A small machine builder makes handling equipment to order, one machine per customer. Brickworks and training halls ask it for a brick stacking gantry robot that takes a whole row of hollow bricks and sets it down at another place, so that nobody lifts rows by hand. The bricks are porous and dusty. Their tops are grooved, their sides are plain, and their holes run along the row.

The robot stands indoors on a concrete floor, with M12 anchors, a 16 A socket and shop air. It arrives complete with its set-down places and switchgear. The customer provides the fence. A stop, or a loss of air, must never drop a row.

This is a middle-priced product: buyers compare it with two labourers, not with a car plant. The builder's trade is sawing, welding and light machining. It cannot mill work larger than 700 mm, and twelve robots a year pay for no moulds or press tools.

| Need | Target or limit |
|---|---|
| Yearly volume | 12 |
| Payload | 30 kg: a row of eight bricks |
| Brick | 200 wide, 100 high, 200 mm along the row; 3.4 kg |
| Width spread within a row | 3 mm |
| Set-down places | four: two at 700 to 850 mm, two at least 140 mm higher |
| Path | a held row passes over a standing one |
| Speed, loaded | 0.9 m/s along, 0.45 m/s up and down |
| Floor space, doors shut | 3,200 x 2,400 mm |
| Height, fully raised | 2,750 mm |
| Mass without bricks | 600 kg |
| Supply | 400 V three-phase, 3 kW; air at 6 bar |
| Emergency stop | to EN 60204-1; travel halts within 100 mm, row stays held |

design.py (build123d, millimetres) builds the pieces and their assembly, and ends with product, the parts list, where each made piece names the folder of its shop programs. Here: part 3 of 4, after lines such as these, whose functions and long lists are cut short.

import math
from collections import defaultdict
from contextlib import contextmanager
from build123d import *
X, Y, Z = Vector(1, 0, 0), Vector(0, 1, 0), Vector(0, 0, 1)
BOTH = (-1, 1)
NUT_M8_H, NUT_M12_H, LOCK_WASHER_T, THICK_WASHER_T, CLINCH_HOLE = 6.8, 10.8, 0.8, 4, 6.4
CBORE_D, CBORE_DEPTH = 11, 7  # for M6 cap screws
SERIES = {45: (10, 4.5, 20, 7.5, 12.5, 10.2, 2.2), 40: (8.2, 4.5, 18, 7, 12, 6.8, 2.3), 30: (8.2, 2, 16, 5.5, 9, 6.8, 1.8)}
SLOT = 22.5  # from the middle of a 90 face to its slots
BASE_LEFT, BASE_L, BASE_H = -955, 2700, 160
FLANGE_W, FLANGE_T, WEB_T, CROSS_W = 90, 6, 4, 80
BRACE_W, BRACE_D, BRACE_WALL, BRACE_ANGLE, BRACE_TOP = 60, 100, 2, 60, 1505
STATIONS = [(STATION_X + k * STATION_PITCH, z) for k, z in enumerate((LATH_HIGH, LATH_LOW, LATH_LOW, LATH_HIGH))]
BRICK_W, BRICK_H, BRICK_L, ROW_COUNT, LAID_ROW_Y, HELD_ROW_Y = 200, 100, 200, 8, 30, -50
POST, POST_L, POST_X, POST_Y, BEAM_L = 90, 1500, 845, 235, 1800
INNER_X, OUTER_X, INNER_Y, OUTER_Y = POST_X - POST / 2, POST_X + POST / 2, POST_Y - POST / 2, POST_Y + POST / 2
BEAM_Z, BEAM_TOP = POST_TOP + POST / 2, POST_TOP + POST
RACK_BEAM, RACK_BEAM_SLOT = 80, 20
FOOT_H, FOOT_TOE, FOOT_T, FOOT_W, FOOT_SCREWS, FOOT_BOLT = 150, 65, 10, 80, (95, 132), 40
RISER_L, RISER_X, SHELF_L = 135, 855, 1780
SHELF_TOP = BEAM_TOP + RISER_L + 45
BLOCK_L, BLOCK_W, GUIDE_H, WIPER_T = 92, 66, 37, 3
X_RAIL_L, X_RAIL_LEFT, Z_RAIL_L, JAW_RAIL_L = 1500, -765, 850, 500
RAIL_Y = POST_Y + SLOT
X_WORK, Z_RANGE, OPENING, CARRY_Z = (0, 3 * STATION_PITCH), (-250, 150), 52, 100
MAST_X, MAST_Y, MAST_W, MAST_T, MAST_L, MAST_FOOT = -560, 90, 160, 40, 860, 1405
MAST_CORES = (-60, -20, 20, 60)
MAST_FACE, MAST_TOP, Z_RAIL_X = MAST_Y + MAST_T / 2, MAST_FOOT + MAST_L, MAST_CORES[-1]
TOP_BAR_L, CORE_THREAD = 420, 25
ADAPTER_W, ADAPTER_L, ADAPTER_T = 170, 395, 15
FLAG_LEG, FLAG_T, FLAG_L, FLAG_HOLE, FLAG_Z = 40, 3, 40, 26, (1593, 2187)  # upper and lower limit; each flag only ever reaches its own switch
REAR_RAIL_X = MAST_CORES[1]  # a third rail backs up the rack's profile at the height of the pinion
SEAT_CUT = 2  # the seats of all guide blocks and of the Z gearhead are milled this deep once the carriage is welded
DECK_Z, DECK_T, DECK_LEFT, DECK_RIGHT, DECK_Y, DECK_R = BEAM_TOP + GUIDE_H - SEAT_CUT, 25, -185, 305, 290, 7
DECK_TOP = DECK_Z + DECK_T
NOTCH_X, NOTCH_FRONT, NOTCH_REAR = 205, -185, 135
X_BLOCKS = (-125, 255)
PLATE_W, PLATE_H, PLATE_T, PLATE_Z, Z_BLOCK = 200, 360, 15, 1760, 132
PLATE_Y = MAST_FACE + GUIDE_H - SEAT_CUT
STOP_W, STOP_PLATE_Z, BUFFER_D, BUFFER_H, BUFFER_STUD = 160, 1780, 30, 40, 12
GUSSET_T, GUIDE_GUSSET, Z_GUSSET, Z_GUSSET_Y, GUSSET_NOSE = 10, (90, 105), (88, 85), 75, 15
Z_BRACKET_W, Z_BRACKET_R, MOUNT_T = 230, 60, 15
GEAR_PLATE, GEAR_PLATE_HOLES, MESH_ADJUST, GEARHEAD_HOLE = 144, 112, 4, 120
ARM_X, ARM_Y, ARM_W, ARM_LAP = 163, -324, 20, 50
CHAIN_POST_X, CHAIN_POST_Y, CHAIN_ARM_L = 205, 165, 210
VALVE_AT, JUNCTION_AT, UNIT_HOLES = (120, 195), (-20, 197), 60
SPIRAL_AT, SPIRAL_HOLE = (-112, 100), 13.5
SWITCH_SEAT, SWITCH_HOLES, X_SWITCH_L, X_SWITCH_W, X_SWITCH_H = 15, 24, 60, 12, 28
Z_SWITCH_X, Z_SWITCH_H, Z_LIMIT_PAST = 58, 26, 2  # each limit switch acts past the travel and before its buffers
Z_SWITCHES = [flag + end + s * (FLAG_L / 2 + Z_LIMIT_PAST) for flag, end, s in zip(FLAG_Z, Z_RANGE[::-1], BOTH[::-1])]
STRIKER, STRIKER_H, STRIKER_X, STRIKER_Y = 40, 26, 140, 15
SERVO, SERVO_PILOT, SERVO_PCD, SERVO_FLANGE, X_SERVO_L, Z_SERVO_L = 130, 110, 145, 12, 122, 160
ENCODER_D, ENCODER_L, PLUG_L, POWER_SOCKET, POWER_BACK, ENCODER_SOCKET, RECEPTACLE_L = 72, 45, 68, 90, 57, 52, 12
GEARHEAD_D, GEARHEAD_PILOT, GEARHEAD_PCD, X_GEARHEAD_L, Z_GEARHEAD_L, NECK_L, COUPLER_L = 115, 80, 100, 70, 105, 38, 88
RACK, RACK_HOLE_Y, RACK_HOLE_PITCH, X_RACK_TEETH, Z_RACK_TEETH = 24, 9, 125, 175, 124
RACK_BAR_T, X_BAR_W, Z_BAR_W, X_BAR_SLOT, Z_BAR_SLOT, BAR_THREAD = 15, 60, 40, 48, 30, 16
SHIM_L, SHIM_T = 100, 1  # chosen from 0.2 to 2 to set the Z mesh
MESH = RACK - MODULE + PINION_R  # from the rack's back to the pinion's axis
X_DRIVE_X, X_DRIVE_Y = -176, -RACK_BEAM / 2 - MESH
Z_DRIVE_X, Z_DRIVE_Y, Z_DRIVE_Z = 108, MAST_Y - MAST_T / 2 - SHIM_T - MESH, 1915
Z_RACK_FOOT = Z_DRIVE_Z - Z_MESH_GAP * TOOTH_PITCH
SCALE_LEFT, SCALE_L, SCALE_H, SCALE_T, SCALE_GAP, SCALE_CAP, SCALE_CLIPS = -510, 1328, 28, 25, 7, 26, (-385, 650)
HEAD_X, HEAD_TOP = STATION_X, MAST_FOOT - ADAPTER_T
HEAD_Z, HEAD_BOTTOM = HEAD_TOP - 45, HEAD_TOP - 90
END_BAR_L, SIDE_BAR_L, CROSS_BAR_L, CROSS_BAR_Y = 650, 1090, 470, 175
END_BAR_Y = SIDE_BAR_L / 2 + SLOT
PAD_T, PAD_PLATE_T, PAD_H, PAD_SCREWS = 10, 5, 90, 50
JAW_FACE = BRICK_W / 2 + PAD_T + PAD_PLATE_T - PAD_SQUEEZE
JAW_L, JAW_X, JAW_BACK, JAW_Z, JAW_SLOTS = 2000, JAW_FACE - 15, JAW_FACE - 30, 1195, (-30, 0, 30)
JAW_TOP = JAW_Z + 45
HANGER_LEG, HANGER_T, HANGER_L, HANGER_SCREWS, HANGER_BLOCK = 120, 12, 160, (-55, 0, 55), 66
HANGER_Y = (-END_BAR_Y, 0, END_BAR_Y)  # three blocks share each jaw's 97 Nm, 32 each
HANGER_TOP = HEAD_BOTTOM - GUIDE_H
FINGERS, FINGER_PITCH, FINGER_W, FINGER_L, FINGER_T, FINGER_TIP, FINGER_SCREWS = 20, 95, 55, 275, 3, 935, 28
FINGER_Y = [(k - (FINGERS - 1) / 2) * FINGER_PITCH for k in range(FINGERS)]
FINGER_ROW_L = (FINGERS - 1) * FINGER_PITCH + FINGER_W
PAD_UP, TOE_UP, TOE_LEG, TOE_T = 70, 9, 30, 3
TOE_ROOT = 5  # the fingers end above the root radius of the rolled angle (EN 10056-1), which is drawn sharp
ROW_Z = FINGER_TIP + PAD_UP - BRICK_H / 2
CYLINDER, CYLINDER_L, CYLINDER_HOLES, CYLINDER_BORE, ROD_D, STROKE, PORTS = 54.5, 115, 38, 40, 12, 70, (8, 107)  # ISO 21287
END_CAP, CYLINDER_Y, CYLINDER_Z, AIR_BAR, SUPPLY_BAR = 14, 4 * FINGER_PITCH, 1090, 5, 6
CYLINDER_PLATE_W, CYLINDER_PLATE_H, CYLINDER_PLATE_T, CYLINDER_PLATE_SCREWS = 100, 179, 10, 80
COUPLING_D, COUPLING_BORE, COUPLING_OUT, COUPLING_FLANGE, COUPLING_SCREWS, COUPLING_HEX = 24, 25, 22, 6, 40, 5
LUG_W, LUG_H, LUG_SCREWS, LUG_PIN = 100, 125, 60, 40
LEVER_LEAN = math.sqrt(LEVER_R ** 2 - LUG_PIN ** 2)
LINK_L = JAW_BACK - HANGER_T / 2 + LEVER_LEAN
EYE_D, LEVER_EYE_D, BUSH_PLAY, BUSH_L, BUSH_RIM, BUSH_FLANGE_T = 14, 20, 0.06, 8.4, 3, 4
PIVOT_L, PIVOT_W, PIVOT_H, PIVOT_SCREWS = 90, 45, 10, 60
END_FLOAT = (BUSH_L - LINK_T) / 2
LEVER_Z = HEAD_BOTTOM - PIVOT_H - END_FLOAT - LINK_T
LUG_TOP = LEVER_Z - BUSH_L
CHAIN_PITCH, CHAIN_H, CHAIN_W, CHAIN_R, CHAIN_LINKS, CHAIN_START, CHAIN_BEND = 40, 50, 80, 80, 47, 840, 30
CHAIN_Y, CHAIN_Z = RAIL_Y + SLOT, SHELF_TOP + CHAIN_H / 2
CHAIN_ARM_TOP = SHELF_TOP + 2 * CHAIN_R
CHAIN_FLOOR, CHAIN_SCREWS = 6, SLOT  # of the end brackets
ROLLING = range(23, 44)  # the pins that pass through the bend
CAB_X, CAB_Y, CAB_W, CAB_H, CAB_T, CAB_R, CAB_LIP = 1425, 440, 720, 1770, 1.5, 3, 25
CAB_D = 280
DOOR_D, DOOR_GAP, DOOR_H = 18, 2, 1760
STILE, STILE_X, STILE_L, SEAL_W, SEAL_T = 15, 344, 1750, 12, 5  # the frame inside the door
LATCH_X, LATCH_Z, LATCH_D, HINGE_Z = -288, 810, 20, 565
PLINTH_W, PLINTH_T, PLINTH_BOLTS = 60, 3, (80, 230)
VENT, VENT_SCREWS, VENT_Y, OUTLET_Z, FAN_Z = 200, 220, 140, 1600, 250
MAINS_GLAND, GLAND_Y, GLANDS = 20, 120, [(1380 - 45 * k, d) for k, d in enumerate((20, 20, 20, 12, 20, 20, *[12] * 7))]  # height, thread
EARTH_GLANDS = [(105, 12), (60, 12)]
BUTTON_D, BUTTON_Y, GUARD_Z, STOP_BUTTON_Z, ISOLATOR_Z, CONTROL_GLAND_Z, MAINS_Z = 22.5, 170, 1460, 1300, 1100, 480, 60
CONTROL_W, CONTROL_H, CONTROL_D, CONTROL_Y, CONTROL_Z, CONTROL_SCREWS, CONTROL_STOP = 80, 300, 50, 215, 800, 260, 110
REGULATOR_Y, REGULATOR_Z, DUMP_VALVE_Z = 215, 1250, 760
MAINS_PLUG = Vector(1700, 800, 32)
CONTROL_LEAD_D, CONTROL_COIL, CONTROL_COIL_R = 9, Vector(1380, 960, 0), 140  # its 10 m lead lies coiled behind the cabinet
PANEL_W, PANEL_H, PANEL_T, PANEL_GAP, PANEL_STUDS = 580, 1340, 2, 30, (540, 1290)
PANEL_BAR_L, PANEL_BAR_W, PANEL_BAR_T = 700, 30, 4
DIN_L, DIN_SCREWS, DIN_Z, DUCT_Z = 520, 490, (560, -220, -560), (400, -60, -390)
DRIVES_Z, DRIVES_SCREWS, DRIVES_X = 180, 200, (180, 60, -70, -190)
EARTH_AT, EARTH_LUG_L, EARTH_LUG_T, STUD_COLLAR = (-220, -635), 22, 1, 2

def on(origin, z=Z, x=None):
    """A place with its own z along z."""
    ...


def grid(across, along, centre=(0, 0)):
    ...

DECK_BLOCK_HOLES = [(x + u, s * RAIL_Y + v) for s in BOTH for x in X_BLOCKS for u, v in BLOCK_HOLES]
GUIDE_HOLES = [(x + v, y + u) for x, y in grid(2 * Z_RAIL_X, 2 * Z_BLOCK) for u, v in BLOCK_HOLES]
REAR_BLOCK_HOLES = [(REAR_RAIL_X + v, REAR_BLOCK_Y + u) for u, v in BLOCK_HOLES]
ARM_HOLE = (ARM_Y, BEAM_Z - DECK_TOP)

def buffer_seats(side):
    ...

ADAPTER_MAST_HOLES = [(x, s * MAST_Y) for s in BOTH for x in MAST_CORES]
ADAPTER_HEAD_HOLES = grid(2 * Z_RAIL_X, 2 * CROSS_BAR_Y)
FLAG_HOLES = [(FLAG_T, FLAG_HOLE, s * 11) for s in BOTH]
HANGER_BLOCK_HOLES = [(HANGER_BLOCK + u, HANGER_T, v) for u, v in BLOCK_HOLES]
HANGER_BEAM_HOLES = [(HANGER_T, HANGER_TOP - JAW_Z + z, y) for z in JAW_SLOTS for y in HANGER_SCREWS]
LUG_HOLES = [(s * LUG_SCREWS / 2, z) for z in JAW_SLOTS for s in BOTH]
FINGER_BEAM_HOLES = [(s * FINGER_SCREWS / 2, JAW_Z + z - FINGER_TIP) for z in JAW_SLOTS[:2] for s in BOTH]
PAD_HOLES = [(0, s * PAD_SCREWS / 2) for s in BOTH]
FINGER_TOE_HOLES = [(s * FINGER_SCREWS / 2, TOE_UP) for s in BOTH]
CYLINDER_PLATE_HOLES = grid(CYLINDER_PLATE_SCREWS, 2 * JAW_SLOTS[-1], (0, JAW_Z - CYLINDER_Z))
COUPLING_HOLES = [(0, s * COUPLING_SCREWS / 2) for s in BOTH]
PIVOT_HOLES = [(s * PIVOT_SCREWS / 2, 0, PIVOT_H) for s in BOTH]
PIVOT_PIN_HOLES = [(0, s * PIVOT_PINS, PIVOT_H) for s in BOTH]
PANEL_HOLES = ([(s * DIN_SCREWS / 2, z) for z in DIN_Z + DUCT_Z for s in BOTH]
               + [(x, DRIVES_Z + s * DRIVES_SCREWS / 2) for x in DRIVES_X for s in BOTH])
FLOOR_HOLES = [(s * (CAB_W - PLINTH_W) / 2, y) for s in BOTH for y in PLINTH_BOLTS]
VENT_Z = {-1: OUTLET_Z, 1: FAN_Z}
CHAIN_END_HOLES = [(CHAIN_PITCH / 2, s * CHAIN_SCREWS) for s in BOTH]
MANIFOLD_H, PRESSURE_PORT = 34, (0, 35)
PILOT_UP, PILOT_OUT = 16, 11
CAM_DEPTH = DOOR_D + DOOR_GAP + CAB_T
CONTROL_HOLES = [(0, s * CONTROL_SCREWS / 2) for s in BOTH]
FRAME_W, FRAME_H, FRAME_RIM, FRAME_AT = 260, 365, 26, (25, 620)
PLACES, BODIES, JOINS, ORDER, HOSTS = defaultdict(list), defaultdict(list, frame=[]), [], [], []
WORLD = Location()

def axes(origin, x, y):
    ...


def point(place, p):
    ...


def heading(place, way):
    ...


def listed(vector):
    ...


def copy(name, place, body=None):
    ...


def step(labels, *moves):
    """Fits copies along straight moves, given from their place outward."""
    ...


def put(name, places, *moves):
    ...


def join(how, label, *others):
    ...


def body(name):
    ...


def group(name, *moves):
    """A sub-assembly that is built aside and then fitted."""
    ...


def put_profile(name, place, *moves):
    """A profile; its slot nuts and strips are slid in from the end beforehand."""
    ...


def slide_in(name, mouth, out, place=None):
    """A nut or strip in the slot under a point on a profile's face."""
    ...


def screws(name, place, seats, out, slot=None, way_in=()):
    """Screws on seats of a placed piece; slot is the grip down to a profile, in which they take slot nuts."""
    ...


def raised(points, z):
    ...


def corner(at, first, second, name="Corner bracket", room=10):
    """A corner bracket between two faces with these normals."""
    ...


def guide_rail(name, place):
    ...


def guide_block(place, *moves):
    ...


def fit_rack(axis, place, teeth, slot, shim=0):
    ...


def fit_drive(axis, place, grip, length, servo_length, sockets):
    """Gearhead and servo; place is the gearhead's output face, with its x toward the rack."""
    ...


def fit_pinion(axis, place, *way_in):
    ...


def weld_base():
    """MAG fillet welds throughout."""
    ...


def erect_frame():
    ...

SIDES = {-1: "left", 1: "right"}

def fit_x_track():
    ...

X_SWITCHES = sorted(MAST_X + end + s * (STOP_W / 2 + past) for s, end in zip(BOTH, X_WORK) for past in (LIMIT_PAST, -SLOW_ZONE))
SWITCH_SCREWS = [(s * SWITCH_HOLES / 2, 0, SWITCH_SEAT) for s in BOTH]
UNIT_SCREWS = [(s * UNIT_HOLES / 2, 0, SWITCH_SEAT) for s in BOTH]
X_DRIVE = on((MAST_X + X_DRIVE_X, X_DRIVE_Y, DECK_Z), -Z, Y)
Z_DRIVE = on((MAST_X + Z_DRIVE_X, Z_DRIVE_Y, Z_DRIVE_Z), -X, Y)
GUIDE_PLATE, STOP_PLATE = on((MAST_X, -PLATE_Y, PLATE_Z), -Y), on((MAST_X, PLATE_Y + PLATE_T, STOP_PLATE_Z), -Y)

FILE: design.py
def build_carriage():
    deck = Pos(MAST_X, 0, DECK_Z)
    for j in BOTH:
        for x in X_BLOCKS[::-1]:
            guide_block(Pos(MAST_X + x, j * RAIL_Y, BEAM_TOP), X * -(x + 420))
    with group("carriage", Z * 260):
        plate = put("Carriage plate", deck)  # TIG fillet welds
        join("weld", put("Striker", deck * Pos(STRIKER_X, STRIKER_Y, -STRIKER_H), Z * -50), plate)
        guide = join("weld", put("Guide plate", GUIDE_PLATE, Z * 250), plate)
        join("weld", put("Stop plate", STOP_PLATE, Z * 250), plate)
        join("weld", put("Guide gusset", axes((MAST_X + GUSSET_T / 2, -PLATE_Y - PLATE_T, DECK_TOP), -Y, Z), Z * 150), plate, guide)
        bracket = join("weld", put("Z drive bracket", on((MAST_X + Z_DRIVE_X + SEAT_CUT - MOUNT_T, Z_DRIVE_Y, DECK_TOP), X), Z * 150), plate)
        for s in BOTH:
            join("weld", put("Drive gusset", axes((MAST_X + Z_DRIVE_X + SEAT_CUT, Z_DRIVE_Y + s * Z_GUSSET_Y + GUSSET_T / 2, DECK_TOP), X, Z), Z * 170), plate, bracket)
        arm = on((MAST_X + ARM_X, 0, DECK_TOP), X)
        join("weld", put("Transducer arm", arm, Z * 150), plate)
        mount = Pos(MAST_X + X_DRIVE_X, X_DRIVE_Y, DECK_Z - MOUNT_T)
        put("X gear plate", mount, Z * -30)
        put("Thick washer", [mount * on(p, -Z) for p in grid(GEAR_PLATE_HOLES, GEAR_PLATE_HOLES)], Z * -20)
        screws("Hex bolt M8x35", mount, raised(grid(GEAR_PLATE_HOLES, GEAR_PLATE_HOLES), -THICK_WASHER_T), -Z)
        fit_drive("X", X_DRIVE, MOUNT_T, X_GEARHEAD_L, X_SERVO_L, Y)
        fit_drive("Z", Z_DRIVE, MOUNT_T - SEAT_CUT, Z_GEARHEAD_L, Z_SERVO_L, Z)
        for z in Z_SWITCHES:
            switch = on((MAST_X + Z_SWITCH_X, PLATE_Y, z), -Y)
            put("Mast switch", switch, Y * -30)
            screws("Cap screw M5x25", switch, raised(SWITCH_SCREWS, -PLATE_T), -Z)
        for x, z in grid(2 * Z_RAIL_X, 2 * Z_BLOCK, (MAST_X, PLATE_Z)):
            guide_block(on((x, -MAST_FACE, z), -Y, Z), Y * 50)
        screws("Cap screw M6x16", GUIDE_PLATE, raised(GUIDE_HOLES, PLATE_T - CBORE_DEPTH), Z)
        guide_block(on((MAST_X + REAR_RAIL_X, MAST_FACE, PLATE_Z + Z_BLOCK), Y, Z), Y * -50)
        screws("Cap screw M6x16", STOP_PLATE, raised(REAR_BLOCK_HOLES, CBORE_DEPTH), -Z)
        for s in BOTH:
            put("Buffer", [STOP_PLATE * on(p, Y * s) for p in buffer_seats(s)], Z * s * 20)
        for name, at in (("Clamp valve", VALVE_AT), ("Junction box", JUNCTION_AT)):
            unit = deck * Pos(*at, DECK_T)
            put(name, unit, Z * 150)
            screws("Cap screw M5x25", unit, UNIT_SCREWS, Z)
    screws("Cap screw M6x25", deck, raised(DECK_BLOCK_HOLES, DECK_T - CBORE_DEPTH), Z)
    screws("Cap screw M5x20", arm, [ARM_HOLE], -Z)
    fit_pinion("X", X_DRIVE, (X - Y) * 30, Z * -150)


def build_mast():
    def screw_top_bars(j):
        seats = [(MAST_X + s * Z_RAIL_X, j * MAST_Y, MAST_TOP + MAST_T) for s in BOTH]
        put("Thick washer", [Pos(p) for p in seats], Z * 20)
        screws("Cap screw M8x65", Pos(0, 0, THICK_WASHER_T), seats, Z)

    with group("mast", Z * 620):
        put_profile("Mast profile", Pos(MAST_X, MAST_Y, MAST_FOOT))
        fit_rack("Z", axes((MAST_X + MAST_CORES[2] + Z_BAR_SLOT, Z_DRIVE_Y + MESH, Z_RACK_FOOT), Z, -Y), Z_RACK_TEETH, Z_BAR_SLOT, SHIM_T)
        for z in FLAG_Z:
            flag = axes((MAST_X + MAST_W / 2 + FLAG_T, MAST_Y + FLAG_HOLE, z), -X, -Y)
            put("Switch flag", flag, X * 50)
            screws("Button screw M6x12", flag, [(0, y, z) for _, y, z in FLAG_HOLES], -X, FLAG_T)
        for s in BOTH:
            put("Mast top bar", on((MAST_X + s * Z_RAIL_X, -TOP_BAR_L / 2, MAST_TOP + MAST_T / 2), Y), Z * 30)
        screw_top_bars(1)
        put_profile("Mast profile", Pos(MAST_X, -MAST_Y, MAST_FOOT), Y * -160)
        screw_top_bars(-1)
        for x, j in ((-Z_RAIL_X, -1), (Z_RAIL_X, -1), (REAR_RAIL_X, 1)):
            guide_rail("Z rail", on((MAST_X + x, j * MAST_FACE, MAST_FOOT + (MAST_L - Z_RAIL_L) / 2), Y * j, Z))
    fit_pinion("Z", Z_DRIVE, X * -20, Z * 450)
    put("Mast foot plate", Pos(MAST_X, 0, HEAD_TOP), Z * -30)
    screws("Sunk screw M8x35", Pos(MAST_X, 0, HEAD_TOP), ADAPTER_MAST_HOLES, -Z)

def build_jaw(s):
    out = X * s
    put_profile("Jaw beam", on((HEAD_X + s * JAW_X, -JAW_L / 2, JAW_Z), Y, Z))
    for z in JAW_SLOTS[:2]:
        mouth = Vector(HEAD_X + s * JAW_FACE, 0, JAW_Z + z)
        slide_in("Finger strip", mouth, out, on(mouth, out, Y) * Pos(-FINGER_ROW_L / 2, 0, -SERIES[30][1]))
    for y in HANGER_Y:
        hanger = axes((HEAD_X + s * (JAW_BACK - HANGER_T), y, HANGER_TOP), out, -Z)
        with group(f"hanger {len(PLACES['Hanger']) + 1}", Z * 120):
            put("Hanger", hanger)
            guide_block(on(point(hanger, (HANGER_BLOCK, -GUIDE_H, 0)), -Z), Z * 30)
            screws("Cap screw M6x25", hanger, HANGER_BLOCK_HOLES, Y)
        screws("Button screw M6x20", hanger, [(0, y, z) for _, y, z in HANGER_BEAM_HOLES], -X, HANGER_T)
    lug = axes((HEAD_X + s * JAW_BACK, LEVER_AT.Y, JAW_Z), Y * -s, Z)
    put("Jaw lug", lug, out * -30)
    screws("Button screw M6x20", lug, raised(LUG_HOLES, HANGER_T), Z, HANGER_T)
    row = axes((HEAD_X + s * JAW_FACE, 0, FINGER_TIP), Y * s, Z)
    put("Finger", [row * Pos(y, 0, 0) for y in FINGER_Y], out * 20)
    screws("Button screw M5x10", row, [(y + u, v, FINGER_T) for y in FINGER_Y for u, v in FINGER_BEAM_HOLES], Z)
    plates = put("Pad plate", [row * Pos(y, PAD_UP, -PAD_PLATE_T) for y in FINGER_Y], out * -50)
    screws("Button screw M5x8", row, [(y, PAD_UP + v, FINGER_T) for y in FINGER_Y for _, v in PAD_HOLES], Z)
    for pad, plate in zip(put("Pad", [row * Pos(y, PAD_UP, -PAD_PLATE_T - PAD_T) for y in FINGER_Y], out * -50), plates):
        join("glue", pad, plate)
    put("Toe angle", [axes(point(row, (y, -TOE_T - TOE_ROOT, FINGER_T + TOE_T)), -out, Z) for y in FINGER_Y], Z * -40)
    screws("Button screw M5x14", row, [(y + u, v, FINGER_T + TOE_T) for y in FINGER_Y for u, v in FINGER_TOE_HOLES], Z)
    put("Nyloc nut M5", [row * on((y + u, v, 0), -Z) for y in FINGER_Y for u, v in FINGER_TOE_HOLES], out * -40)


# The centring lever stands square at mid-stroke; its links keep both jaws equally far from the clamp's centre
LEVER_AT = Vector(HEAD_X, CROSS_BAR_Y, LEVER_Z)
LEVER_ARM = Vector(-LEVER_LEAN, LUG_PIN, 0)
MANIFOLD_X, HEAD_BOX_X = MAST_X + 112, MAST_X - 130


def cylinder_plate(s, j):
    return axes((HEAD_X + s * JAW_BACK, j * CYLINDER_Y, CYLINDER_Z), Y * -s, Z)


def barrel_place(j):
    return cylinder_plate(1, j) * Pos(0, 0, CYLINDER_PLATE_T) * Rot(0, 0, -90 * j)


def switch_place(j):
    """The front cylinder reports a gripped row, the rear one the open clamp."""
    return barrel_place(j) * on((-j * CYLINDER / 2, 0, (CYLINDER_L + STROKE) / 2 - OPENING * (j < 0)), X * -j, Z)


def fit_cylinder(j):
    """Barrel on the right jaw; the rod pulls the left one by a floating coupling, which goes in between two fingers."""
    barrel, seats = barrel_place(j), raised(CYLINDER_PLATE_HOLES, CYLINDER_PLATE_T)
    with body("left jaw"):
        put("Cylinder plate", cylinder_plate(-1, j), Z * 370)
        screws("Button screw M6x18", cylinder_plate(-1, j), seats, Z, CYLINDER_PLATE_T)
    with body("right jaw"):
        with group(f"cylinder {len(PLACES['Cylinder']) + 1}", Z * 370):
            step([copy("Cylinder", barrel), copy("Piston rod", barrel, "left jaw"), copy("Cylinder switch", switch_place(j))])
            put("Flow control", barrel * on((0, CYLINDER / 2, PORTS[0]), Y), Y * -j * 20)
            put("Holding valve", barrel * on((0, CYLINDER / 2, PORTS[1]), Y, X * -j), Y * -j * 20)  # its button points up
            put("Cylinder plate", cylinder_plate(1, j), X * 30)
            screws("Sunk screw M6x20", cylinder_plate(1, j), grid(CYLINDER_HOLES, CYLINDER_HOLES), -Z)
        screws("Button screw M6x18", cylinder_plate(1, j), seats, Z, CYLINDER_PLATE_T)
    with body("left jaw"):
        coupling = cylinder_plate(-1, j) * Rot(0, 180, 0)
        step([copy("Coupling case", coupling), copy("Coupling stud", coupling)], X * -80)
        screws("Cap screw M5x16", coupling, raised(COUPLING_HOLES, COUPLING_FLANGE), Z)


def fit_centring():
    """Each screw clamps its bush, on which the lever or link turns."""
    grip = BUSH_L + BUSH_FLANGE_T

    def pivot(screw, place, bush="Pivot bush"):
        put(bush, place, heading(place, Z) * 20)
        screws(screw, place, [(0, 0, grip)], Z)

    post = on((HEAD_X, LEVER_AT.Y, HEAD_BOTTOM), -Z)
    plate = put("Pivot post", post, Z * -400)
    screws("Sunk screw M8x20", post, PIVOT_HOLES, Z, PIVOT_H)  # these two and the lever's screw are tightened to 25 Nm
    for pin in put("Pivot dowel", [post * on((x, y, PIVOT_H - 1), -Z) for x, y, _ in PIVOT_PIN_HOLES], Z * -30):  # the lever keeps them in
        join("press", pin, plate)
    with body("lever"):
        put("Centring lever", on(LEVER_AT, Z, LEVER_ARM), Z * -400)
    pivot("Cap screw M8x20", post * Pos(0, 0, PIVOT_H), "Lever bush")
    for s, side in SIDES.items():
        pin = LEVER_AT + LEVER_ARM * s
        with body(f"{side} link"):
            put("Centring link", Pos(pin.X + s * LINK_L / 2, pin.Y, LUG_TOP + END_FLOAT), Y * s * 45, Z * 130)
        with body("lever"):
            pivot("Cap screw M6x20", on(pin, -Z))
        with body(f"{side} jaw"):
            pivot("Cap screw M6x25", Pos(pin.X + s * LINK_L, pin.Y, LUG_TOP))


def build_head():
    with group("head", Z * -3, X * 40, Y * -1400):
        put_profile("Head side bar", on((HEAD_X - CROSS_BAR_L / 2 - SLOT, -SIDE_BAR_L / 2, HEAD_Z), Y, Z))
        for j in (-1, 0, 1):
            put_profile("Head pivot bar" if j > 0 else "Head cross bar", on((HEAD_X - CROSS_BAR_L / 2, j * CROSS_BAR_Y, HEAD_Z), X, Z), Z * 100)
        put_profile("Head side bar", on((HEAD_X + CROSS_BAR_L / 2 + SLOT, -SIDE_BAR_L / 2, HEAD_Z), Y, Z), Z * 100)
        for j in BOTH:
            put_profile("Head end bar", on((HEAD_X - END_BAR_L / 2, j * END_BAR_Y, HEAD_Z), X, Z), Z * 100)
            for x, z in grid(CROSS_BAR_L, 2 * SLOT, (HEAD_X, HEAD_Z)):
                inward = X * math.copysign(1, HEAD_X - x)
                corner((x, j * (CROSS_BAR_Y + SLOT), z), inward, Y * j)
                corner((x, j * SIDE_BAR_L / 2, z), inward, Y * -j)
                if z > HEAD_Z:
                    corner((x, j * SLOT, z), inward, Y * j)
            guide_rail("Jaw rail", on((HEAD_X - JAW_RAIL_L / 2, j * END_BAR_Y, HEAD_BOTTOM), -Z))
        guide_rail("Middle rail", on((HEAD_X - CROSS_BAR_L / 2, 0, HEAD_BOTTOM), -Z))
        sensor = on((HEAD_X, -CROSS_BAR_Y, HEAD_BOTTOM), -Z)
        put("Row sensor", sensor, Z * -30)
        screws("Cap screw M5x25", sensor, SWITCH_SCREWS, Z, SWITCH_SEAT)
        for s, side in SIDES.items():
            with body(f"{side} jaw"), group(f"{side} jaw", X * s * 300):
                build_jaw(s)
        for j in BOTH:
            fit_cylinder(j)
        fit_centring()
    screws("Cap screw M8x25", Pos(MAST_X, 0, HEAD_TOP), raised(ADAPTER_HEAD_HOLES, ADAPTER_T), Z, ADAPTER_T, [Z * 40])
    for name, x in (("Air manifold", MANIFOLD_X), ("Sensor box", HEAD_BOX_X)):
        put(name, Pos(x, CROSS_BAR_Y, HEAD_TOP), Z * 30)
        screws("Cap screw M5x25", PLACES[name][0], SWITCH_SCREWS, Z, SWITCH_SEAT, [Z * 30, Y * -600])
    put("Pressure switch", PLACES["Air manifold"][0] * Pos(*PRESSURE_PORT, MANIFOLD_H), Z * 20, Y * 400)


def chain_pins(travel):
    """The chain's pins, from the fixed end round the bend to the carriage."""
    def at(run, bend):
        turn = min(max((run - CHAIN_START + bend) / CHAIN_R, 0), math.pi)
        straight = abs(run - CHAIN_START + bend - turn * CHAIN_R)
        return bend + straight - CHAIN_R * math.sin(turn), CHAIN_Z + CHAIN_R * (1 - math.cos(turn))

    end = MAST_X + CHAIN_POST_X - CHAIN_PITCH / 2 + travel
    bend = (CHAIN_START + end + math.pi * CHAIN_R - CHAIN_LINKS * CHAIN_PITCH) / 2
    for _ in range(4):
        run, pins = 0, [at(0, bend)]
        while len(pins) <= CHAIN_LINKS:
            for _ in range(5):
                run += CHAIN_PITCH - math.dist(at(run, bend), pins[-1])
            pins.append(at(run, bend))
        bend += (end - pins[-1][0]) / 2
    return [Vector(x, CHAIN_Y, z) for x, z in pins]


def chain_folds(travel):
    pins = chain_pins(travel)
    return {k: (pins[k + 1] - pins[k]).get_angle(pins[k] - pins[k - 1]) for k in ROLLING}


def chain_body(k):
    return "frame" if k < ROLLING[0] else f"chain link {k}" if k < ROLLING[-1] else "upper strand"


def fit_chain():
    with body("carriage"):
        x = MAST_X + CHAIN_POST_X
        put_profile("Chain post", Pos(x, CHAIN_POST_Y, DECK_TOP), Z * 100)
        screws("Cap screw M12x45", WORLD, [(x, CHAIN_POST_Y, DECK_Z)], -Z, way_in=[Z * -150])
        put_profile("Chain arm", on((x, CHAIN_Y + CHAIN_W / 2 - CHAIN_ARM_L, CHAIN_ARM_TOP - SLOT), Y), Z * 100)
        corner((x, CHAIN_POST_Y + SLOT, CHAIN_ARM_TOP - 2 * SLOT), -Z, Y)
    for i in BOTH:
        put_profile("Riser", Pos(i * RISER_X, RAIL_Y, BEAM_TOP), Y * 80)
        corner((i * (RISER_X - 2 * SLOT), RAIL_Y, BEAM_TOP), Z, X * -i, room=2)
    put_profile("Chain shelf", on((-SHELF_L / 2, CHAIN_Y, SHELF_TOP - SLOT), X), Y * 80)
    for i in BOTH:
        corner((i * (RISER_X - 2 * SLOT), RAIL_Y, BEAM_TOP + RISER_L), -Z, X * -i, "Black corner bracket")
    pins = chain_pins(0)
    ends = {"frame": on(pins[0] + X * CHAIN_PITCH, Z, -X), "carriage": on(pins[-1])}
    with group("energy chain", Z * 3, Y * 120) as steps:
        step([copy("Chain end", ends["frame"])])
        links = [copy("Chain link", on(a, Y.cross(b - a), b - a), chain_body(k)) for k, (a, b) in enumerate(zip(pins, pins[1:]))]
        steps += [{"put": [link], "in_place": "opened"} for link in [*links, copy("Chain end", ends["carriage"], chain_body(CHAIN_LINKS))]]
    for owner, place in ends.items():
        with body(owner):
            screws("Button screw M8x16", place, raised(CHAIN_END_HOLES, CHAIN_FLOOR - CHAIN_H / 2), Z, CHAIN_FLOOR)


CABINET = Pos(CAB_X, CAB_Y, BASE_H)
CAB_MID = Vector(CAB_X, CAB_Y + CAB_D / 2, BASE_H + CAB_H / 2)
PANEL = on((CAB_X, CAB_Y + CAB_T + PANEL_BAR_T + PANEL_GAP + PANEL_T, CAB_MID.Z), Y, -X)
# Front (-1) and rear (1) door: body, outer face, hinge line, name of the hinges, and the latches' bodies
DOORS = {-1: "door", 1: "rear door"}
DOOR = {j: on(CAB_MID + Y * j * (CAB_D / 2 + DOOR_GAP + DOOR_D), Y * j) for j in BOTH}
HINGE = {j: CAB_MID + Vector(CAB_W / 2 + 7, j * (CAB_D + DOOR_GAP) / 2, 0) for j in BOTH}
HINGES = {-1: "Hinge", 1: "Rear hinge"}
LATCHES = {-1: {-1: "lower latch", 1: "upper latch"}, 1: {1: "rear lower latch", -1: "rear upper latch"}}
# Switchgear on the rails: rail, places along it, width, height, depth
RAIL_DEVICES = {
    "Power supply": (0, [190], 60, 125, 115), "PLC": (0, [50], 150, 100, 80), "Safety relay": (0, [-80], 45, 100, 115),
    "Brake relay": (0, [-140], 24, 90, 75), "Control terminals": (0, [-195], 80, 80, 75), "Drive breaker": (1, [-170], 54, 90, 75),
    "Control breaker": (1, [190], 36, 90, 75), "Contactor": (1, [-70, 10], 45, 80, 90), "Terminal strip": (2, [-100], 160, 60, 50),
    "Circuit protector": (0, [140], 24, 90, 75),
}
# Switchgear screwed to the plate: places, width, depth
PANEL_DEVICES = {"Servo drive": (DRIVES_X[:2], 85, 170), "Braking resistor": (DRIVES_X[2:3], 60, 40), "Mains filter": (DRIVES_X[3:], 55, 80)}


def on_wall(side, y, z):
    return CABINET * axes((side * CAB_W / 2, y, z), Y * side, Z)


# Protective earth: the seat of each cable lug
EARTHS = {
    "plate": PANEL * on((*EARTH_AT, LOCK_WASHER_T + NUT_M8_H), Z, -X),
    "shell": CABINET * on((CAB_W / 2 - CAB_T - STUD_COLLAR, 60, 70), -X, -Y),
    **{name: DOOR[j] * on((315, j * 770, -CAB_T - STUD_COLLAR), -Z) for j, name in DOORS.items()},
    "base": on((900, POST_Y + WEB_T / 2 + STUD_COLLAR, BASE_H / 2), Y, -X),
    "post": on((POST_X + SLOT, OUTER_Y + LOCK_WASHER_T, 350), Y, -X),
}


def earth_lug(seat, *way_in):
    for name, z in (("Earth lug", 0), ("Lock washer", EARTH_LUG_T), ("Nut M8", EARTH_LUG_T + LOCK_WASHER_T)):
        put(name, seat * Pos(0, 0, z), heading(seat, Z) * 50, *way_in)


def earth_stud(seat, host, *way_in):
    join("weld", put("Earth weld stud", seat * Pos(0, 0, -STUD_COLLAR), heading(seat, Z) * 50, *way_in), host)
    earth_lug(seat, *way_in)


def build_cabinet():
    with group("cabinet", Z * 50, Y * 400):
        shell = put("Cabinet shell", CABINET)  # TIG welds, which also close the corner gaps
        for s in BOTH:
            bar = on((CAB_X, CAB_Y + CAB_T, CAB_MID.Z + s * PANEL_STUDS[1] / 2), Y)
            join("weld", put("Panel bar", bar, Y * 30, Z * s * 300), shell)
        earth_stud(EARTHS["shell"], shell, Y * -150)
        join("weld", put("Cabinet floor", CABINET, Z * -40), shell)
        join("weld", put("Cabinet roof", CABINET * on((0, 0, CAB_H), -Z, -X), Z * 40), shell)
        for j in BOTH:
            for hinge in put(HINGES[j] + " pin half", [Pos(HINGE[j] + Z * s * HINGE_Z) for s in BOTH], X * 30):
                join("weld", hinge, shell)
    for x, y in FLOOR_HOLES:
        screws("Button screw M8x16", CABINET, [(x, y, CAB_T)], Z, way_in=[Vector(-x / 4, 0, 50), Y * -(y + 60)])
    put("Nut M8", [CABINET * on(p, -Z) for p in raised(FLOOR_HOLES, -PLINTH_T)], Z * -20)
    studs = raised(grid(*PANEL_STUDS), -PANEL_T - PANEL_GAP)
    put("Standoff", [PANEL * Pos(p) for p in studs], Y * 350)
    screws("Button screw M8x16", PANEL, raised(studs, -PANEL_T - PANEL_GAP - PANEL_BAR_T), -Z)
    with group("switchgear", Y * 350):
        plate = put("Mounting plate", PANEL * Pos(0, 0, -PANEL_T))
        for nut in put("Clinch nut", [PANEL * on(p, -Z) for p in raised(PANEL_HOLES, -PANEL_T)], Y * -20):
            join("press", nut, plate)
        rails = put("DIN rail", [PANEL * Pos(0, z, 0) for z in DIN_Z], Y * 50)
        put("Wire duct", [PANEL * Pos(0, z, 0) for z in DUCT_Z], Y * 50)
        screws("Button screw M5x8", PANEL, [(s * DIN_SCREWS / 2, z, t) for rows, t in ((DIN_Z, 1), (DUCT_Z, 2)) for z in rows for s in BOTH], Z)
        put("Earth stud", PANEL * on((*EARTH_AT, -PANEL_T), -Z), Y * -30)
        put("Lock washer", PANEL * Pos(*EARTH_AT, 0), Y * 30)
        put("Nut M8", PANEL * Pos(*EARTH_AT, LOCK_WASHER_T), Y * 30)
        earth_lug(EARTHS["plate"])
        for name, (rail, xs, *_) in RAIL_DEVICES.items():
            for device in put(name, [PANEL * Pos(x, DIN_Z[rail], 0) for x in xs], Y * 130):
                join("snap", device, rails[rail])
        for name, (xs, *_) in PANEL_DEVICES.items():
            put(name, [PANEL * Pos(x, DRIVES_Z, 0) for x in xs], Y * 180)
        screws("Button screw M5x8", PANEL, [(x, DRIVES_Z + s * DRIVES_SCREWS / 2, 4) for x in DRIVES_X for s in BOTH], Z)
    screws("Button screw M8x12", PANEL, grid(*PANEL_STUDS), Z)
    inside = Pos(0, 0, -CAB_T)
    for s, name in ((-1, "Outlet filter"), (1, "Filter fan")):
        vent = on_wall(s, VENT_Y, VENT_Z[s])
        put(name, vent * inside * Rot(180, 0, 0), Vector(-s * 3, 18.3, 0), X * -s * CAB_LIP, Y * 300)
        screws("Button screw M5x12", vent, grid(VENT_SCREWS, VENT_SCREWS), Z)
    for s, y, z, d in [(-1, GLAND_Y, *gland) for gland in GLANDS + EARTH_GLANDS] + [(1, BUTTON_Y, z, MAINS_GLAND) for z in (MAINS_Z, CONTROL_GLAND_Z)]:
        put(f"Cable gland M{d}", on_wall(s, y, z), X * s * 20)
        put(f"Lock nut M{d}", on_wall(s, y, z) * inside, X * -s * 50, Y * 220)
    put("Guard socket", on_wall(1, BUTTON_Y, GUARD_Z), X * 30)
    put("Lock nut M12", on_wall(1, BUTTON_Y, GUARD_Z) * inside, X * -50, Y * 220)
    for head, block, z in (("Stop button", "Stop contacts", STOP_BUTTON_Z), ("Isolator handle", "Isolator", ISOLATOR_Z)):
        put(head, on_wall(1, BUTTON_Y, z), X * 20)
        put(block, on_wall(1, BUTTON_Y, z) * inside, X * -30, Y * 220)
    for name, s, y, z, seats in (("Filter regulator", -1, REGULATOR_Y, REGULATOR_Z, UNIT_SCREWS), ("Dump valve", -1, REGULATOR_Y, DUMP_VALVE_Z, UNIT_SCREWS),
                                 ("Control box", 1, CONTROL_Y, CONTROL_Z, CONTROL_HOLES)):
        put(name, on_wall(s, y, z), X * s * 30)
        screws("Button screw M5x10", on_wall(s, y, z), raised(seats, -CAB_T), -Z, way_in=[X * -s * 25, Y * 260])
    put("Stop button", on_wall(1, CONTROL_Y, CONTROL_Z + CONTROL_STOP) * Pos(0, 0, CONTROL_D), X * 20)
    put("Mains plug", on(MAINS_PLUG, -X), Y * 100)
    for j in BOTH:
        hang_door(j)


def hang_door(j):
    name, face, out = DOORS[j], DOOR[j], Y * j
    latches = {side: face * Pos(LATCH_X, s * LATCH_Z, 0) for s, side in LATCHES[j].items()}
    with body(name), group(name, Z * 30, out * 100):
        door = put("Cabinet door", face * Rot(180, 0, 0))
        for hinge in put(HINGES[j] + " socket half", [Pos(HINGE[j] + Z * s * HINGE_Z) for s in BOTH], X * 30):
            join("weld", hinge, door)
        depth = -CAB_T - STILE / 2
        frame = put("Door stile", [face * on((s * STILE_X, -STILE_L / 2, depth), Y) for s in BOTH], out * -40)
        frame = frame + put("Door rail", [face * on((STILE / 2 - STILE_X, s * (STILE_L - STILE) / 2, depth), X) for s in BOTH], out * -40)
        join("weld", door, *frame)
        earth_stud(EARTHS[name], door)
        join("glue", put("Door seal", face * on((0, 0, -CAB_T - STILE), -Z), out * -40), *frame)
        if j < 0:
            join("glue", step([copy(part, face * Pos(*FRAME_AT, 0)) for part in ("Certificate frame", "Certificate")], out * 30)[0], door)
        for side, latch in latches.items():
            step([copy("Latch housing", latch), copy("Latch wing", latch, side)], out * 40)
            put("Lock nut M20", latch * Pos(0, 0, -CAB_T), out * -40)
    for side, latch in latches.items():
        with body(side):
            put("Latch cam", latch, out * -10)
            screws("Button screw M5x10", latch, [(0, 0, -CAM_DEPTH - 3)], -Z)


def lay_bricks():
    ys = [(k - (ROW_COUNT - 1) / 2) * BRICK_L for k in range(ROW_COUNT)]
    x, z = STATIONS[2]
    for brick in put("Brick", [Pos(x, y + LAID_ROW_Y, z) for y in ys], Z * 120):
        join("rests", brick, "Lath-5", "Lath-6")
    with body("mast"):
        step([copy("Grey block" if k < 2 else "Brick", Pos(HEAD_X, y + HELD_ROW_Y, ROW_Z)) for k, y in enumerate(ys)], Y * -JAW_L)


def assemble():
    weld_base()
    erect_frame()
    fit_x_track()
    with body("carriage"):
        build_carriage()
    with body("mast"):
        build_mast()
        build_head()
    fit_chain()
    build_cabinet()
    lay_bricks()


# Cables and hoses; the ties that fix them to both chain ends and along the profiles are left out

def laid(owner, d, *corners):
    """A run along straight lines, with each corner bent to four diameters where there is room."""
    corners = [Vector(p) for p in corners]
    legs = [b - a for a, b in zip(corners, corners[1:])]
    stations = [(corners[0], legs[0])]
    for at, before, after in zip(corners[1:], legs, legs[1:]):
        back = min(4 * d, 0.48 * before.length, 0.48 * after.length)
        stations += [(at - before.normalized() * back, before), (at + after.normalized() * back, after)]
    return [[owner, listed(p), listed(way.normalized())] for p, way in stations + [(corners[-1], legs[-1])]]


def coiled(radius, centres):
    """A recoil lead, one turn from each centre to the next; what lies above mid-height goes with the carriage."""
    stations = []
    for a, b in zip(centres, centres[1:]):
        side = (b - a).cross(Y).normalized()
        for k, (out, ahead) in enumerate(((Y, side), (side, -Y), (-Y, -side), (-side, Y))):
            at = a + (b - a) * (k / 4) + out * radius
            stations.append(["carriage" if a.Z > (DECK_Z + HEAD_TOP) / 2 else "mast", listed(at), listed((ahead * (math.tau * radius) + b - a).normalized())])
    return stations


def cable(d, *runs, finish="black rubber"):
    return {"d": d, "finish": finish, "through": sum(runs, [])}


def on_carriage(d, *corners):
    return laid("carriage", d, *[Vector(p) + X * MAST_X for p in corners])


def terminal(name, side, slot=0, k=0):
    """A terminal on a device's upper (1) or lower (-1) face, in line with a slot of the ducts."""
    if name in RAIL_DEVICES:
        rail, xs, _, h, _ = RAIL_DEVICES[name]
        z = DIN_Z[rail] + side * h / 2
    else:
        xs, z = PANEL_DEVICES[name][0], DRIVES_Z + side * (DRIVES_SCREWS / 2 - 12)
    return 25 * (math.ceil(xs[k] / 25) - slot - 0.5), z, side


def duct_of(end):
    return min((z for z in DUCT_Z if (z - end[1]) * end[2] > 0), key=lambda z: abs(z - end[1]))


def in_ducts(end, duct, lane, depth):
    """From a terminal into its duct, and by a lane beside the ducts to another one."""
    own = duct_of(end)
    return [point(PANEL, (x, z, depth)) for x, z in [end[:2], (end[0], own)] + [(lane, own), (lane, duct)] * (own != duct)]


def from_gland(k, end):
    """From a terminal across the cabinet and out through a gland in the left wall."""
    gland, start = on_wall(-1, GLAND_Y, GLANDS[k][0]).position, point(PANEL, (*end[:2], 52))
    clear = start + Z * end[2] * (85 + 6 * k)
    lane = Vector(gland.X + 30 + 11 * min(k, 6) + 6 * max(k - 6, 0), gland.Y, gland.Z)
    return [start, clear, Vector(lane.X, clear.Y, clear.Z), lane, gland - X * (120 + 25 * (k > 5))]


def cabinet_wiring():
    t, wires = terminal, []
    links = [
        (7, t("Drive breaker", -1), t("Contactor", -1)), (7, t("Contactor", 1), t("Contactor", 1, k=1)), (7, t("Contactor", -1, k=1), t("Mains filter", -1)),
        (7, t("Mains filter", 1), t("Servo drive", 1, -1)), (7, t("Mains filter", 1, 1), t("Servo drive", 1, -1, 1)),
        (6, t("Servo drive", -1, 1, 1), t("Braking resistor", -1)), (5, t("Drive breaker", 1, 1), t("Control breaker", 1)),
        (5, t("Control breaker", -1), t("Power supply", -1, -1)), (5, t("Circuit protector", -1), t("PLC", -1, -3)),
        (5, t("Circuit protector", -1), t("Safety relay", -1, -1)), (5, t("Safety relay", -1), t("Contactor", 1, 1)),
        (5, t("Safety relay", -1), t("Contactor", 1, k=1)), (5, t("Safety relay", -1, -1), t("Brake relay", -1)),
        (5, t("Servo drive", 1, 1, 1), t("Brake relay", -1)), (6, t("PLC", -1, -2), t("Servo drive", 1, 1)), (6, t("PLC", -1, 2), t("Servo drive", 1, 0, 1)),
        (4, t("Safety relay", -1), t("Servo drive", 1)), (4, t("Safety relay", -1, -1), t("Servo drive", 1, 0, 1)),
        (4, t("Circuit protector", -1), t("Servo drive", 1, 1)), (4, t("Circuit protector", -1), t("Servo drive", 1, -1, 1)),
        (4, t("Safety relay", -1, -1), t("PLC", -1, 1)), (4, t("Contactor", 1, 1, 1), t("Safety relay", -1)),
        (8, t("Control terminals", -1, -1), t("PLC", -1)), (5, t("Control terminals", -1, -1), t("Safety relay", -1)),
        (4, t("Control terminals", -1), t("Servo drive", 1, 1, 1)), (6, t("Power supply", -1), t("Circuit protector", -1)),
    ]
    for n, (d, a, b) in enumerate(links):
        depth = 16 + 7 * (n % 3)
        lane = math.copysign(DIN_L / 2 + 25 + 8 * (n % 4), a[0] + b[0])
        wires.append(cable(d, laid("frame", d, *in_ducts(a, duct_of(b), lane, depth), *in_ducts(b, duct_of(b), lane, depth)[::-1])))
    for d, end, z, reach in ((8, t("Terminal strip", 1, 2), ISOLATOR_Z - 20, 66), (8, t("Drive breaker", 1), ISOLATOR_Z + 20, 66),
                             (5, t("Safety relay", -1), STOP_BUTTON_Z, 46), (5, t("Safety relay", -1), GUARD_Z, 12), (4, t("Circuit protector", -1), FAN_Z, 83)):
        wall = point(on_wall(1, VENT_Y if z == FAN_Z else BUTTON_Y, z), (0, 0, -CAB_T - reach))
        run = in_ducts(end, DUCT_Z[2] if z == FAN_Z else duct_of(end), -DIN_L / 2 - 15, 24)
        wires.append(cable(d, laid("frame", d, *run, run[-1] + Y * 100, wall - X * 50, wall)))
    inlet, feed = on_wall(1, BUTTON_Y, MAINS_Z).position, point(PANEL, (*t("Terminal strip", -1)[:2], 20))
    wires.append(cable(11, laid("frame", 11, feed, (feed.X, inlet.Y, inlet.Z), inlet + X * 80, (inlet.X + 80, MAINS_PLUG.Y, MAINS_PLUG.Z), MAINS_PLUG)))
    for name, slot, gland in (("plate", 2, None), ("shell", 1, None), ("door", -1, None), ("rear door", 0, None),
                              ("post", -3, EARTH_GLANDS[0]), ("base", -2, EARTH_GLANDS[1])):
        start = point(PANEL, (*t("Terminal strip", -1, slot)[:2], 12))
        lug = [point(EARTHS[name], (-EARTH_LUG_L - back, 0, 3.5)) for back in (40, 0)]
        way = [(start.X, start.Y, lug[0].Z + 25)]
        if gland:
            at = on_wall(-1, GLAND_Y, gland[0]).position
            way = [(start.X, start.Y, at.Z), (start.X, at.Y, at.Z), at - X * 80, (lug[0].X + 20, OUTER_Y + 40, lug[0].Z)]
        if name in DOORS.values():  # it hangs in a loop that lets the door swing
            inward = heading(EARTHS[name], Z)
            runs = (laid("frame", 4, start, start - Z * 130, (start.X - 90, CAB_MID.Y, BASE_H + 90), (start.X, CAB_MID.Y - inward.Y * 40, BASE_H + 40)),
                    laid(name, 4, lug[0] + inward * 50 - X * 50, *lug))
        else:
            runs = [laid("frame", 4, start, *way, *lug)]
        wires.append(cable(4, *runs, finish="green plastic"))
    return wires


def control_leads():
    """To the control box, the stop button on the frame, and the dump valve."""
    d, r, gland = CONTROL_LEAD_D, CONTROL_COIL_R, on_wall(1, BUTTON_Y, CONTROL_GLAND_Z).position
    run = in_ducts(terminal("Control terminals", -1, 1), DUCT_Z[0], 0, 24)
    box = point(on_wall(1, CONTROL_Y, CONTROL_Z), (0, -CONTROL_H / 2 - 22, CONTROL_D / 2))
    out, top = gland.X + 60, 9 * d
    turns = [["frame", listed(CONTROL_COIL + side * r + Z * d * (0.5 + n / 4)), listed(Z.cross(side))]
             for n, side in zip(range(35), [Y, -X, -Y, X] * 9)]
    leads = [cable(d, laid("frame", d, *run, run[-1] + Y * 160, gland + Vector(-70, 30, 90), gland - X * 70, (out, gland.Y, gland.Z), (out, gland.Y + 50, d / 2),
                           (out, CONTROL_COIL.Y + r, d / 2), CONTROL_COIL + Vector(r, r, d / 2)), turns,
                   laid("frame", d, CONTROL_COIL + Vector(r, -r, top), (box.X, CONTROL_COIL.Y - r, top), (box.X, box.Y, top), box))]
    source, stop = from_gland(11, terminal("Safety relay", -1)), point(PLACES["Stop box"][0], (-45, 0, 10))
    x, y, z = source[-1].X, RAIL_Y + 5, BASE_H - 30
    leads.append(cable(6, laid("frame", 6, *source, (x, source[-1].Y - 60, z), (x, y, z), (BASE_LEFT - 20, y, z), (BASE_LEFT - 20, stop.Y, z),
                               (stop.X, stop.Y, BASE_H + FOOT_H), stop)))
    *source, _ = from_gland(12, terminal("Safety relay", -1, -1))
    out, coil = on_wall(-1, GLAND_Y, GLANDS[12][0]).position - X * 60, point(on_wall(-1, REGULATOR_Y, DUMP_VALVE_Z), (0, 62, 28))
    return leads + [cable(5, laid("frame", 5, *source, out, (coil.X, coil.Y, out.Z), coil))]


# Each recoil hose hangs in a lane of its own, 33 or more clear of all that stands still, one behind and one before the rack beam
HOSE, HOSE_D, COIL_R = "#e8481c plastic", 8, 24
COILS = ((276, (RACK_BEAM / 2 + INNER_Y - X_SWITCH_H) / 2), (278, -(RACK_BEAM / 2 + RACK + INNER_Y) / 2))


def air_port(z, side):
    """The front (1) or rear (-1) port of the regulator or the dump valve."""
    return point(on_wall(-1, REGULATOR_Y, z), (side * (UNIT_HOLES / 2 + 8), 0, 40))

def chain_leads():
    """Cabinet to carriage, side by side in the chain: power at the front, feedback at the back."""
    pins, top, exit_x = chain_pins(0), CHAIN_Z + 2 * CHAIN_R, CHAIN_POST_X + CHAIN_PITCH
    x_end = DECK_Z + X_GEARHEAD_L + COUPLER_L + X_SERVO_L
    z_end = Z_DRIVE_X + Z_GEARHEAD_L + COUPLER_L + Z_SERVO_L
    air = air_port(DUMP_VALVE_Z, 1)

    def drop(x, y, z):
        return [(x, y, top - 65), (x, y, z)]

    def behind_mast(x, y, z):
        return [*drop(x, CHAIN_Y - CHAIN_W / 2 - 33, z), (x - 80, y, z), (X_DRIVE_X, y, z)]

    leads = [
        (7, 27, from_gland(0, terminal("Servo drive", 1, 0, 1)), 300,
         [(345, 150, 2005), (440, 60, 2055), (z_end + ENCODER_L / 2, Z_DRIVE_Y, 2075), (z_end + ENCODER_L / 2, Z_DRIVE_Y, Z_DRIVE_Z + ENCODER_SOCKET + PLUG_L)]),
        (7, 18, from_gland(1, terminal("Servo drive", 1)), 292,
         [*behind_mast(345, 226, 1860), (X_DRIVE_X, 190, x_end + ENCODER_L / 2), (X_DRIVE_X, X_DRIVE_Y + ENCODER_SOCKET + PLUG_L, x_end + ENCODER_L / 2)]),
        (8, 9, from_gland(2, terminal("Control terminals", -1)), 290, [*drop(333, 199, 1890), (*JUNCTION_AT, 1890), (*JUNCTION_AT, DECK_TOP + 30)]),
        (HOSE_D, 0, [air, air - Y * 60, air + Vector(-65, -140, 0)], 288,
         [*drop(312, VALVE_AT[1], 1905), (VALVE_AT[0] + 15, VALVE_AT[1], 1905), (VALVE_AT[0] + 15, VALVE_AT[1], DECK_TOP + 36)]),
        (5, -7, from_gland(3, terminal("Brake relay", -1)), 300,
         [(350, 130, 2010), (315, 75, 2070), (345, 45, 2140), (z_end - POWER_BACK, Z_DRIVE_Y + 7, 2140), (z_end - POWER_BACK, Z_DRIVE_Y + 7, Z_DRIVE_Z + POWER_SOCKET + PLUG_L)]),
        (10, -15, from_gland(4, terminal("Servo drive", -1, 0, 1)), 305,
         [(355, 115, 2025), (310, 60, 2060), (335, 30, 2125), (z_end - POWER_BACK, Z_DRIVE_Y - 2, 2125), (z_end - POWER_BACK, Z_DRIVE_Y - 2, Z_DRIVE_Z + POWER_SOCKET + PLUG_L)]),
        (10, -26, from_gland(5, terminal("Servo drive", -1)), 295,
         [*behind_mast(322, 213, 1872), (X_DRIVE_X, 170, x_end - POWER_BACK), (X_DRIVE_X, X_DRIVE_Y + POWER_SOCKET + PLUG_L, x_end - POWER_BACK)]),
    ]
    runs = []
    for d, lane, source, turn, way in leads:
        y, foot = CHAIN_Y + lane, source[-1]
        fixed = laid("frame", d, *source, (foot.X, y, foot.Z), (SHELF_L / 2 + 45, y, CHAIN_Z), (CHAIN_START, y, CHAIN_Z))
        rolling = [[chain_body(k), listed((pins[k] + pins[k + 1]) / 2 + Y * lane), listed((pins[k + 1] - pins[k]).normalized())]
                   for k in range(ROLLING.start - 1, ROLLING.stop)]
        runs.append(cable(d, fixed, rolling, on_carriage(d, (exit_x - CHAIN_PITCH, y, top), (turn, y, top), *way), finish=HOSE if lane == 0 else "black rubber"))
    return runs


def sensor_leads():
    leads = []
    ends = [terminal("Servo drive", 1, -1), terminal("PLC", -1, -1), terminal("PLC", -1), terminal("Servo drive", 1, 1)]
    for k, (x, end) in enumerate(zip(X_SWITCHES, ends)):
        source, y, face, top = from_gland(6 + k, end), INNER_Y + 15.5 - 4 * k, INNER_Y - X_SWITCH_H / 2, BEAM_TOP + 6
        leads.append(cable(4, laid("frame", 4, *source, (source[-1].X, y, source[-1].Z), (source[-1].X, y, top),
                                   (x + 28, y, top), (x, face, top + 6), (x, face, BEAM_Z + X_SWITCH_L / 2))))
    source, plug = from_gland(10, terminal("PLC", -1, 1)), Vector(SCALE_LEFT + SCALE_L + SCALE_CAP + 18, -OUTER_Y - SCALE_GAP - SCALE_T / 2, BEAM_Z - 36)
    z = source[-1].Z
    leads.append(cable(6, laid("frame", 6, *source, (OUTER_X + BRACE_W + 8, 80, z), (OUTER_X + BRACE_W + 8, -80, z), (OUTER_X + 8, -POST_Y, z),
                               (OUTER_X + 8, plug.Y, plug.Z - 200), plug - Z * 50, plug)))
    box = Vector(*JUNCTION_AT, DECK_TOP + 15)
    for k, z in enumerate(Z_SWITCHES):  # both leads cross the stop plate between the buffers, clear of the top bars
        x, y, over = 22 + 8 * k, PLATE_Y - 12, STOP_PLATE_Z + PLATE_H / 2 + 30
        rise = [(Z_SWITCH_X, y, z + 28), (x, y, z + 45), (x, y, over)]
        leads.append(cable(4, on_carriage(4, (Z_SWITCH_X, y, z + 13), *rise, (x, box.Y, over), (x, box.Y, DECK_TOP + 30))))
    leads.append(cable(5, on_carriage(5, box + X * 55, (VALVE_AT[0] - 48, box.Y, box.Z))))
    spiral, hub = Vector(*SPIRAL_AT, DECK_Z), Vector(HEAD_BOX_X, CROSS_BAR_Y, HEAD_TOP + 12)
    leads.append(cable(5, on_carriage(5, box - X * 55, (spiral.X, box.Y, box.Z), spiral + Z * 70, spiral - Z * 5),
                       coiled(15, [spiral + Vector(MAST_X, 0, -30 - 22 * k) for k in range(15)]), laid("mast", 5, hub + Vector(0, -70, 5), hub - Y * 22)))
    for j in BOTH:
        start, switch, drop = hub + Vector(13, j * 22, 0), point(switch_place(j), (0, 0, 5)), Vector(HEAD_X + 28, j * 250, hub.Z)
        leads.append(cable(3, laid("mast", 3, start, (start.X, drop.Y, hub.Z + 25), drop, drop - Z * 50),
                           laid("right jaw", 3, (drop.X, drop.Y, JAW_TOP), (drop.X, drop.Y, switch.Z + 15), switch + Z * 15, switch), finish=HOSE))
    sensor = Vector(HEAD_X - 20, -CROSS_BAR_Y, HEAD_BOTTOM - 12)
    leads.append(cable(4, laid("mast", 4, hub - X * 22, hub - X * 55, (hub.X - 55, 70 - CROSS_BAR_Y, hub.Z), (hub.X + 20, 70 - CROSS_BAR_Y, hub.Z),
                               (hub.X + 20, 70 - CROSS_BAR_Y, sensor.Z), sensor - X * 60, sensor)))
    switch = point(PLACES["Pressure switch"][0], (0, 0, 30))
    leads.append(cable(4, laid("mast", 4, switch, switch + Z * 30, switch + Vector(-70, 25, -15), hub + Vector(-13, 60, 0), hub + Vector(-13, 22, 0))))
    return leads


def air_lines():
    """One recoil hose closes the clamp and one opens it, from the valve; the manifold shares each between both cylinders."""
    outlet, inlet = air_port(REGULATOR_Z, 1), air_port(DUMP_VALVE_Z, -1)
    lines = [cable(HOSE_D, laid("frame", HOSE_D, outlet, outlet - Y * 35, outlet + Vector(-45, -35, -80), inlet + Vector(-45, 55, 90), inlet + Y * 55, inlet), finish=HOSE)]
    for k, ((x, y), port) in enumerate(zip(COILS, PORTS)):
        side, valve = math.copysign(1, y), Vector(VALVE_AT[0] - 15 * k, VALVE_AT[1] + 6, DECK_TOP + 36)
        low, high = HEAD_TOP + COIL_R + HOSE_D / 2 + 1, valve.Z + 70 + 10 * k
        hanging = [Vector(MAST_X + x, y, DECK_Z - 30 - 29 * n) for n in range(11)]
        bend = [hanging[-1] + Vector(-8, side * 5, -22), hanging[-1] + Vector(-22, side * 14, -39), Vector(MAST_X + x - 38, y + side * 24, low)]
        end = Vector(MANIFOLD_X + 52, side * CROSS_BAR_Y, low)
        tight = [bend[-1] + (end - bend[-1]) * (n / 8) for n in range(1, 9)]
        if side > 0:
            down, tail = [(x + 10, NOTCH_REAR - 18, DECK_TOP + 30)], [["mast", listed(end + Vector(-32, 0, -10)), [-1, 0, 0]]]
        else:  # it passes under the Z motor, and back over the head to the manifold
            down = [(x + 22, NOTCH_REAR - 18, DECK_TOP + 20), (x + 22, y + 50, DECK_TOP + 15)]
            tail = laid("mast", HOSE_D, end + Vector(-16, 30, -15), (end.X, 0, HEAD_TOP + 14), (end.X + 10, CROSS_BAR_Y - 45, HEAD_TOP + 14), (MANIFOLD_X + 20, CROSS_BAR_Y - 45, HEAD_TOP + 14))
        feed = on_carriage(HOSE_D, valve, (valve.X, valve.Y, high), (down[0][0], valve.Y, high), *down, (x + 10, y + 12, DECK_Z))
        lines.append(cable(HOSE_D, feed, coiled(COIL_R, hanging + bend + tight), tail, finish=HOSE))
        for j in BOTH:
            tee, fitting = Vector(MANIFOLD_X + 8 - 16 * k, CROSS_BAR_Y + j * 55, HEAD_TOP + 14), point(barrel_place(j), (0, CYLINDER / 2 + 24, port))
            drop = j * (CYLINDER_Y - 115)
            lines.append(cable(HOSE_D, laid("mast", HOSE_D, tee, (tee.X, drop, tee.Z), (tee.X, drop, HEAD_Z)),
                               laid("right jaw", HOSE_D, (tee.X - 15, drop, JAW_TOP - 20), (fitting.X, drop, fitting.Z), fitting), finish=HOSE))
    for j in BOTH:  # a pilot tube from each opening port to the holding valve beside it
        ends = [point(barrel_place(j), (0, CYLINDER / 2 + PILOT_UP, port + s * PILOT_OUT)) for s, port in zip(BOTH[::-1], PORTS)]
        lines.append(cable(4, laid("right jaw", 4, *ends), finish=HOSE))
    return lines


def air_passage(port, chamber):
    """From a port's fitting into the rear cylinder's chamber behind or before the piston."""
    mouth, room = (point(barrel_place(1), p) for p in ((0, CYLINDER / 2 + 22, port), (0, 14, chamber)))
    return {"of": "air", "bar": AIR_BAR, "in": listed(mouth), "out": listed(room), "bore": 2}
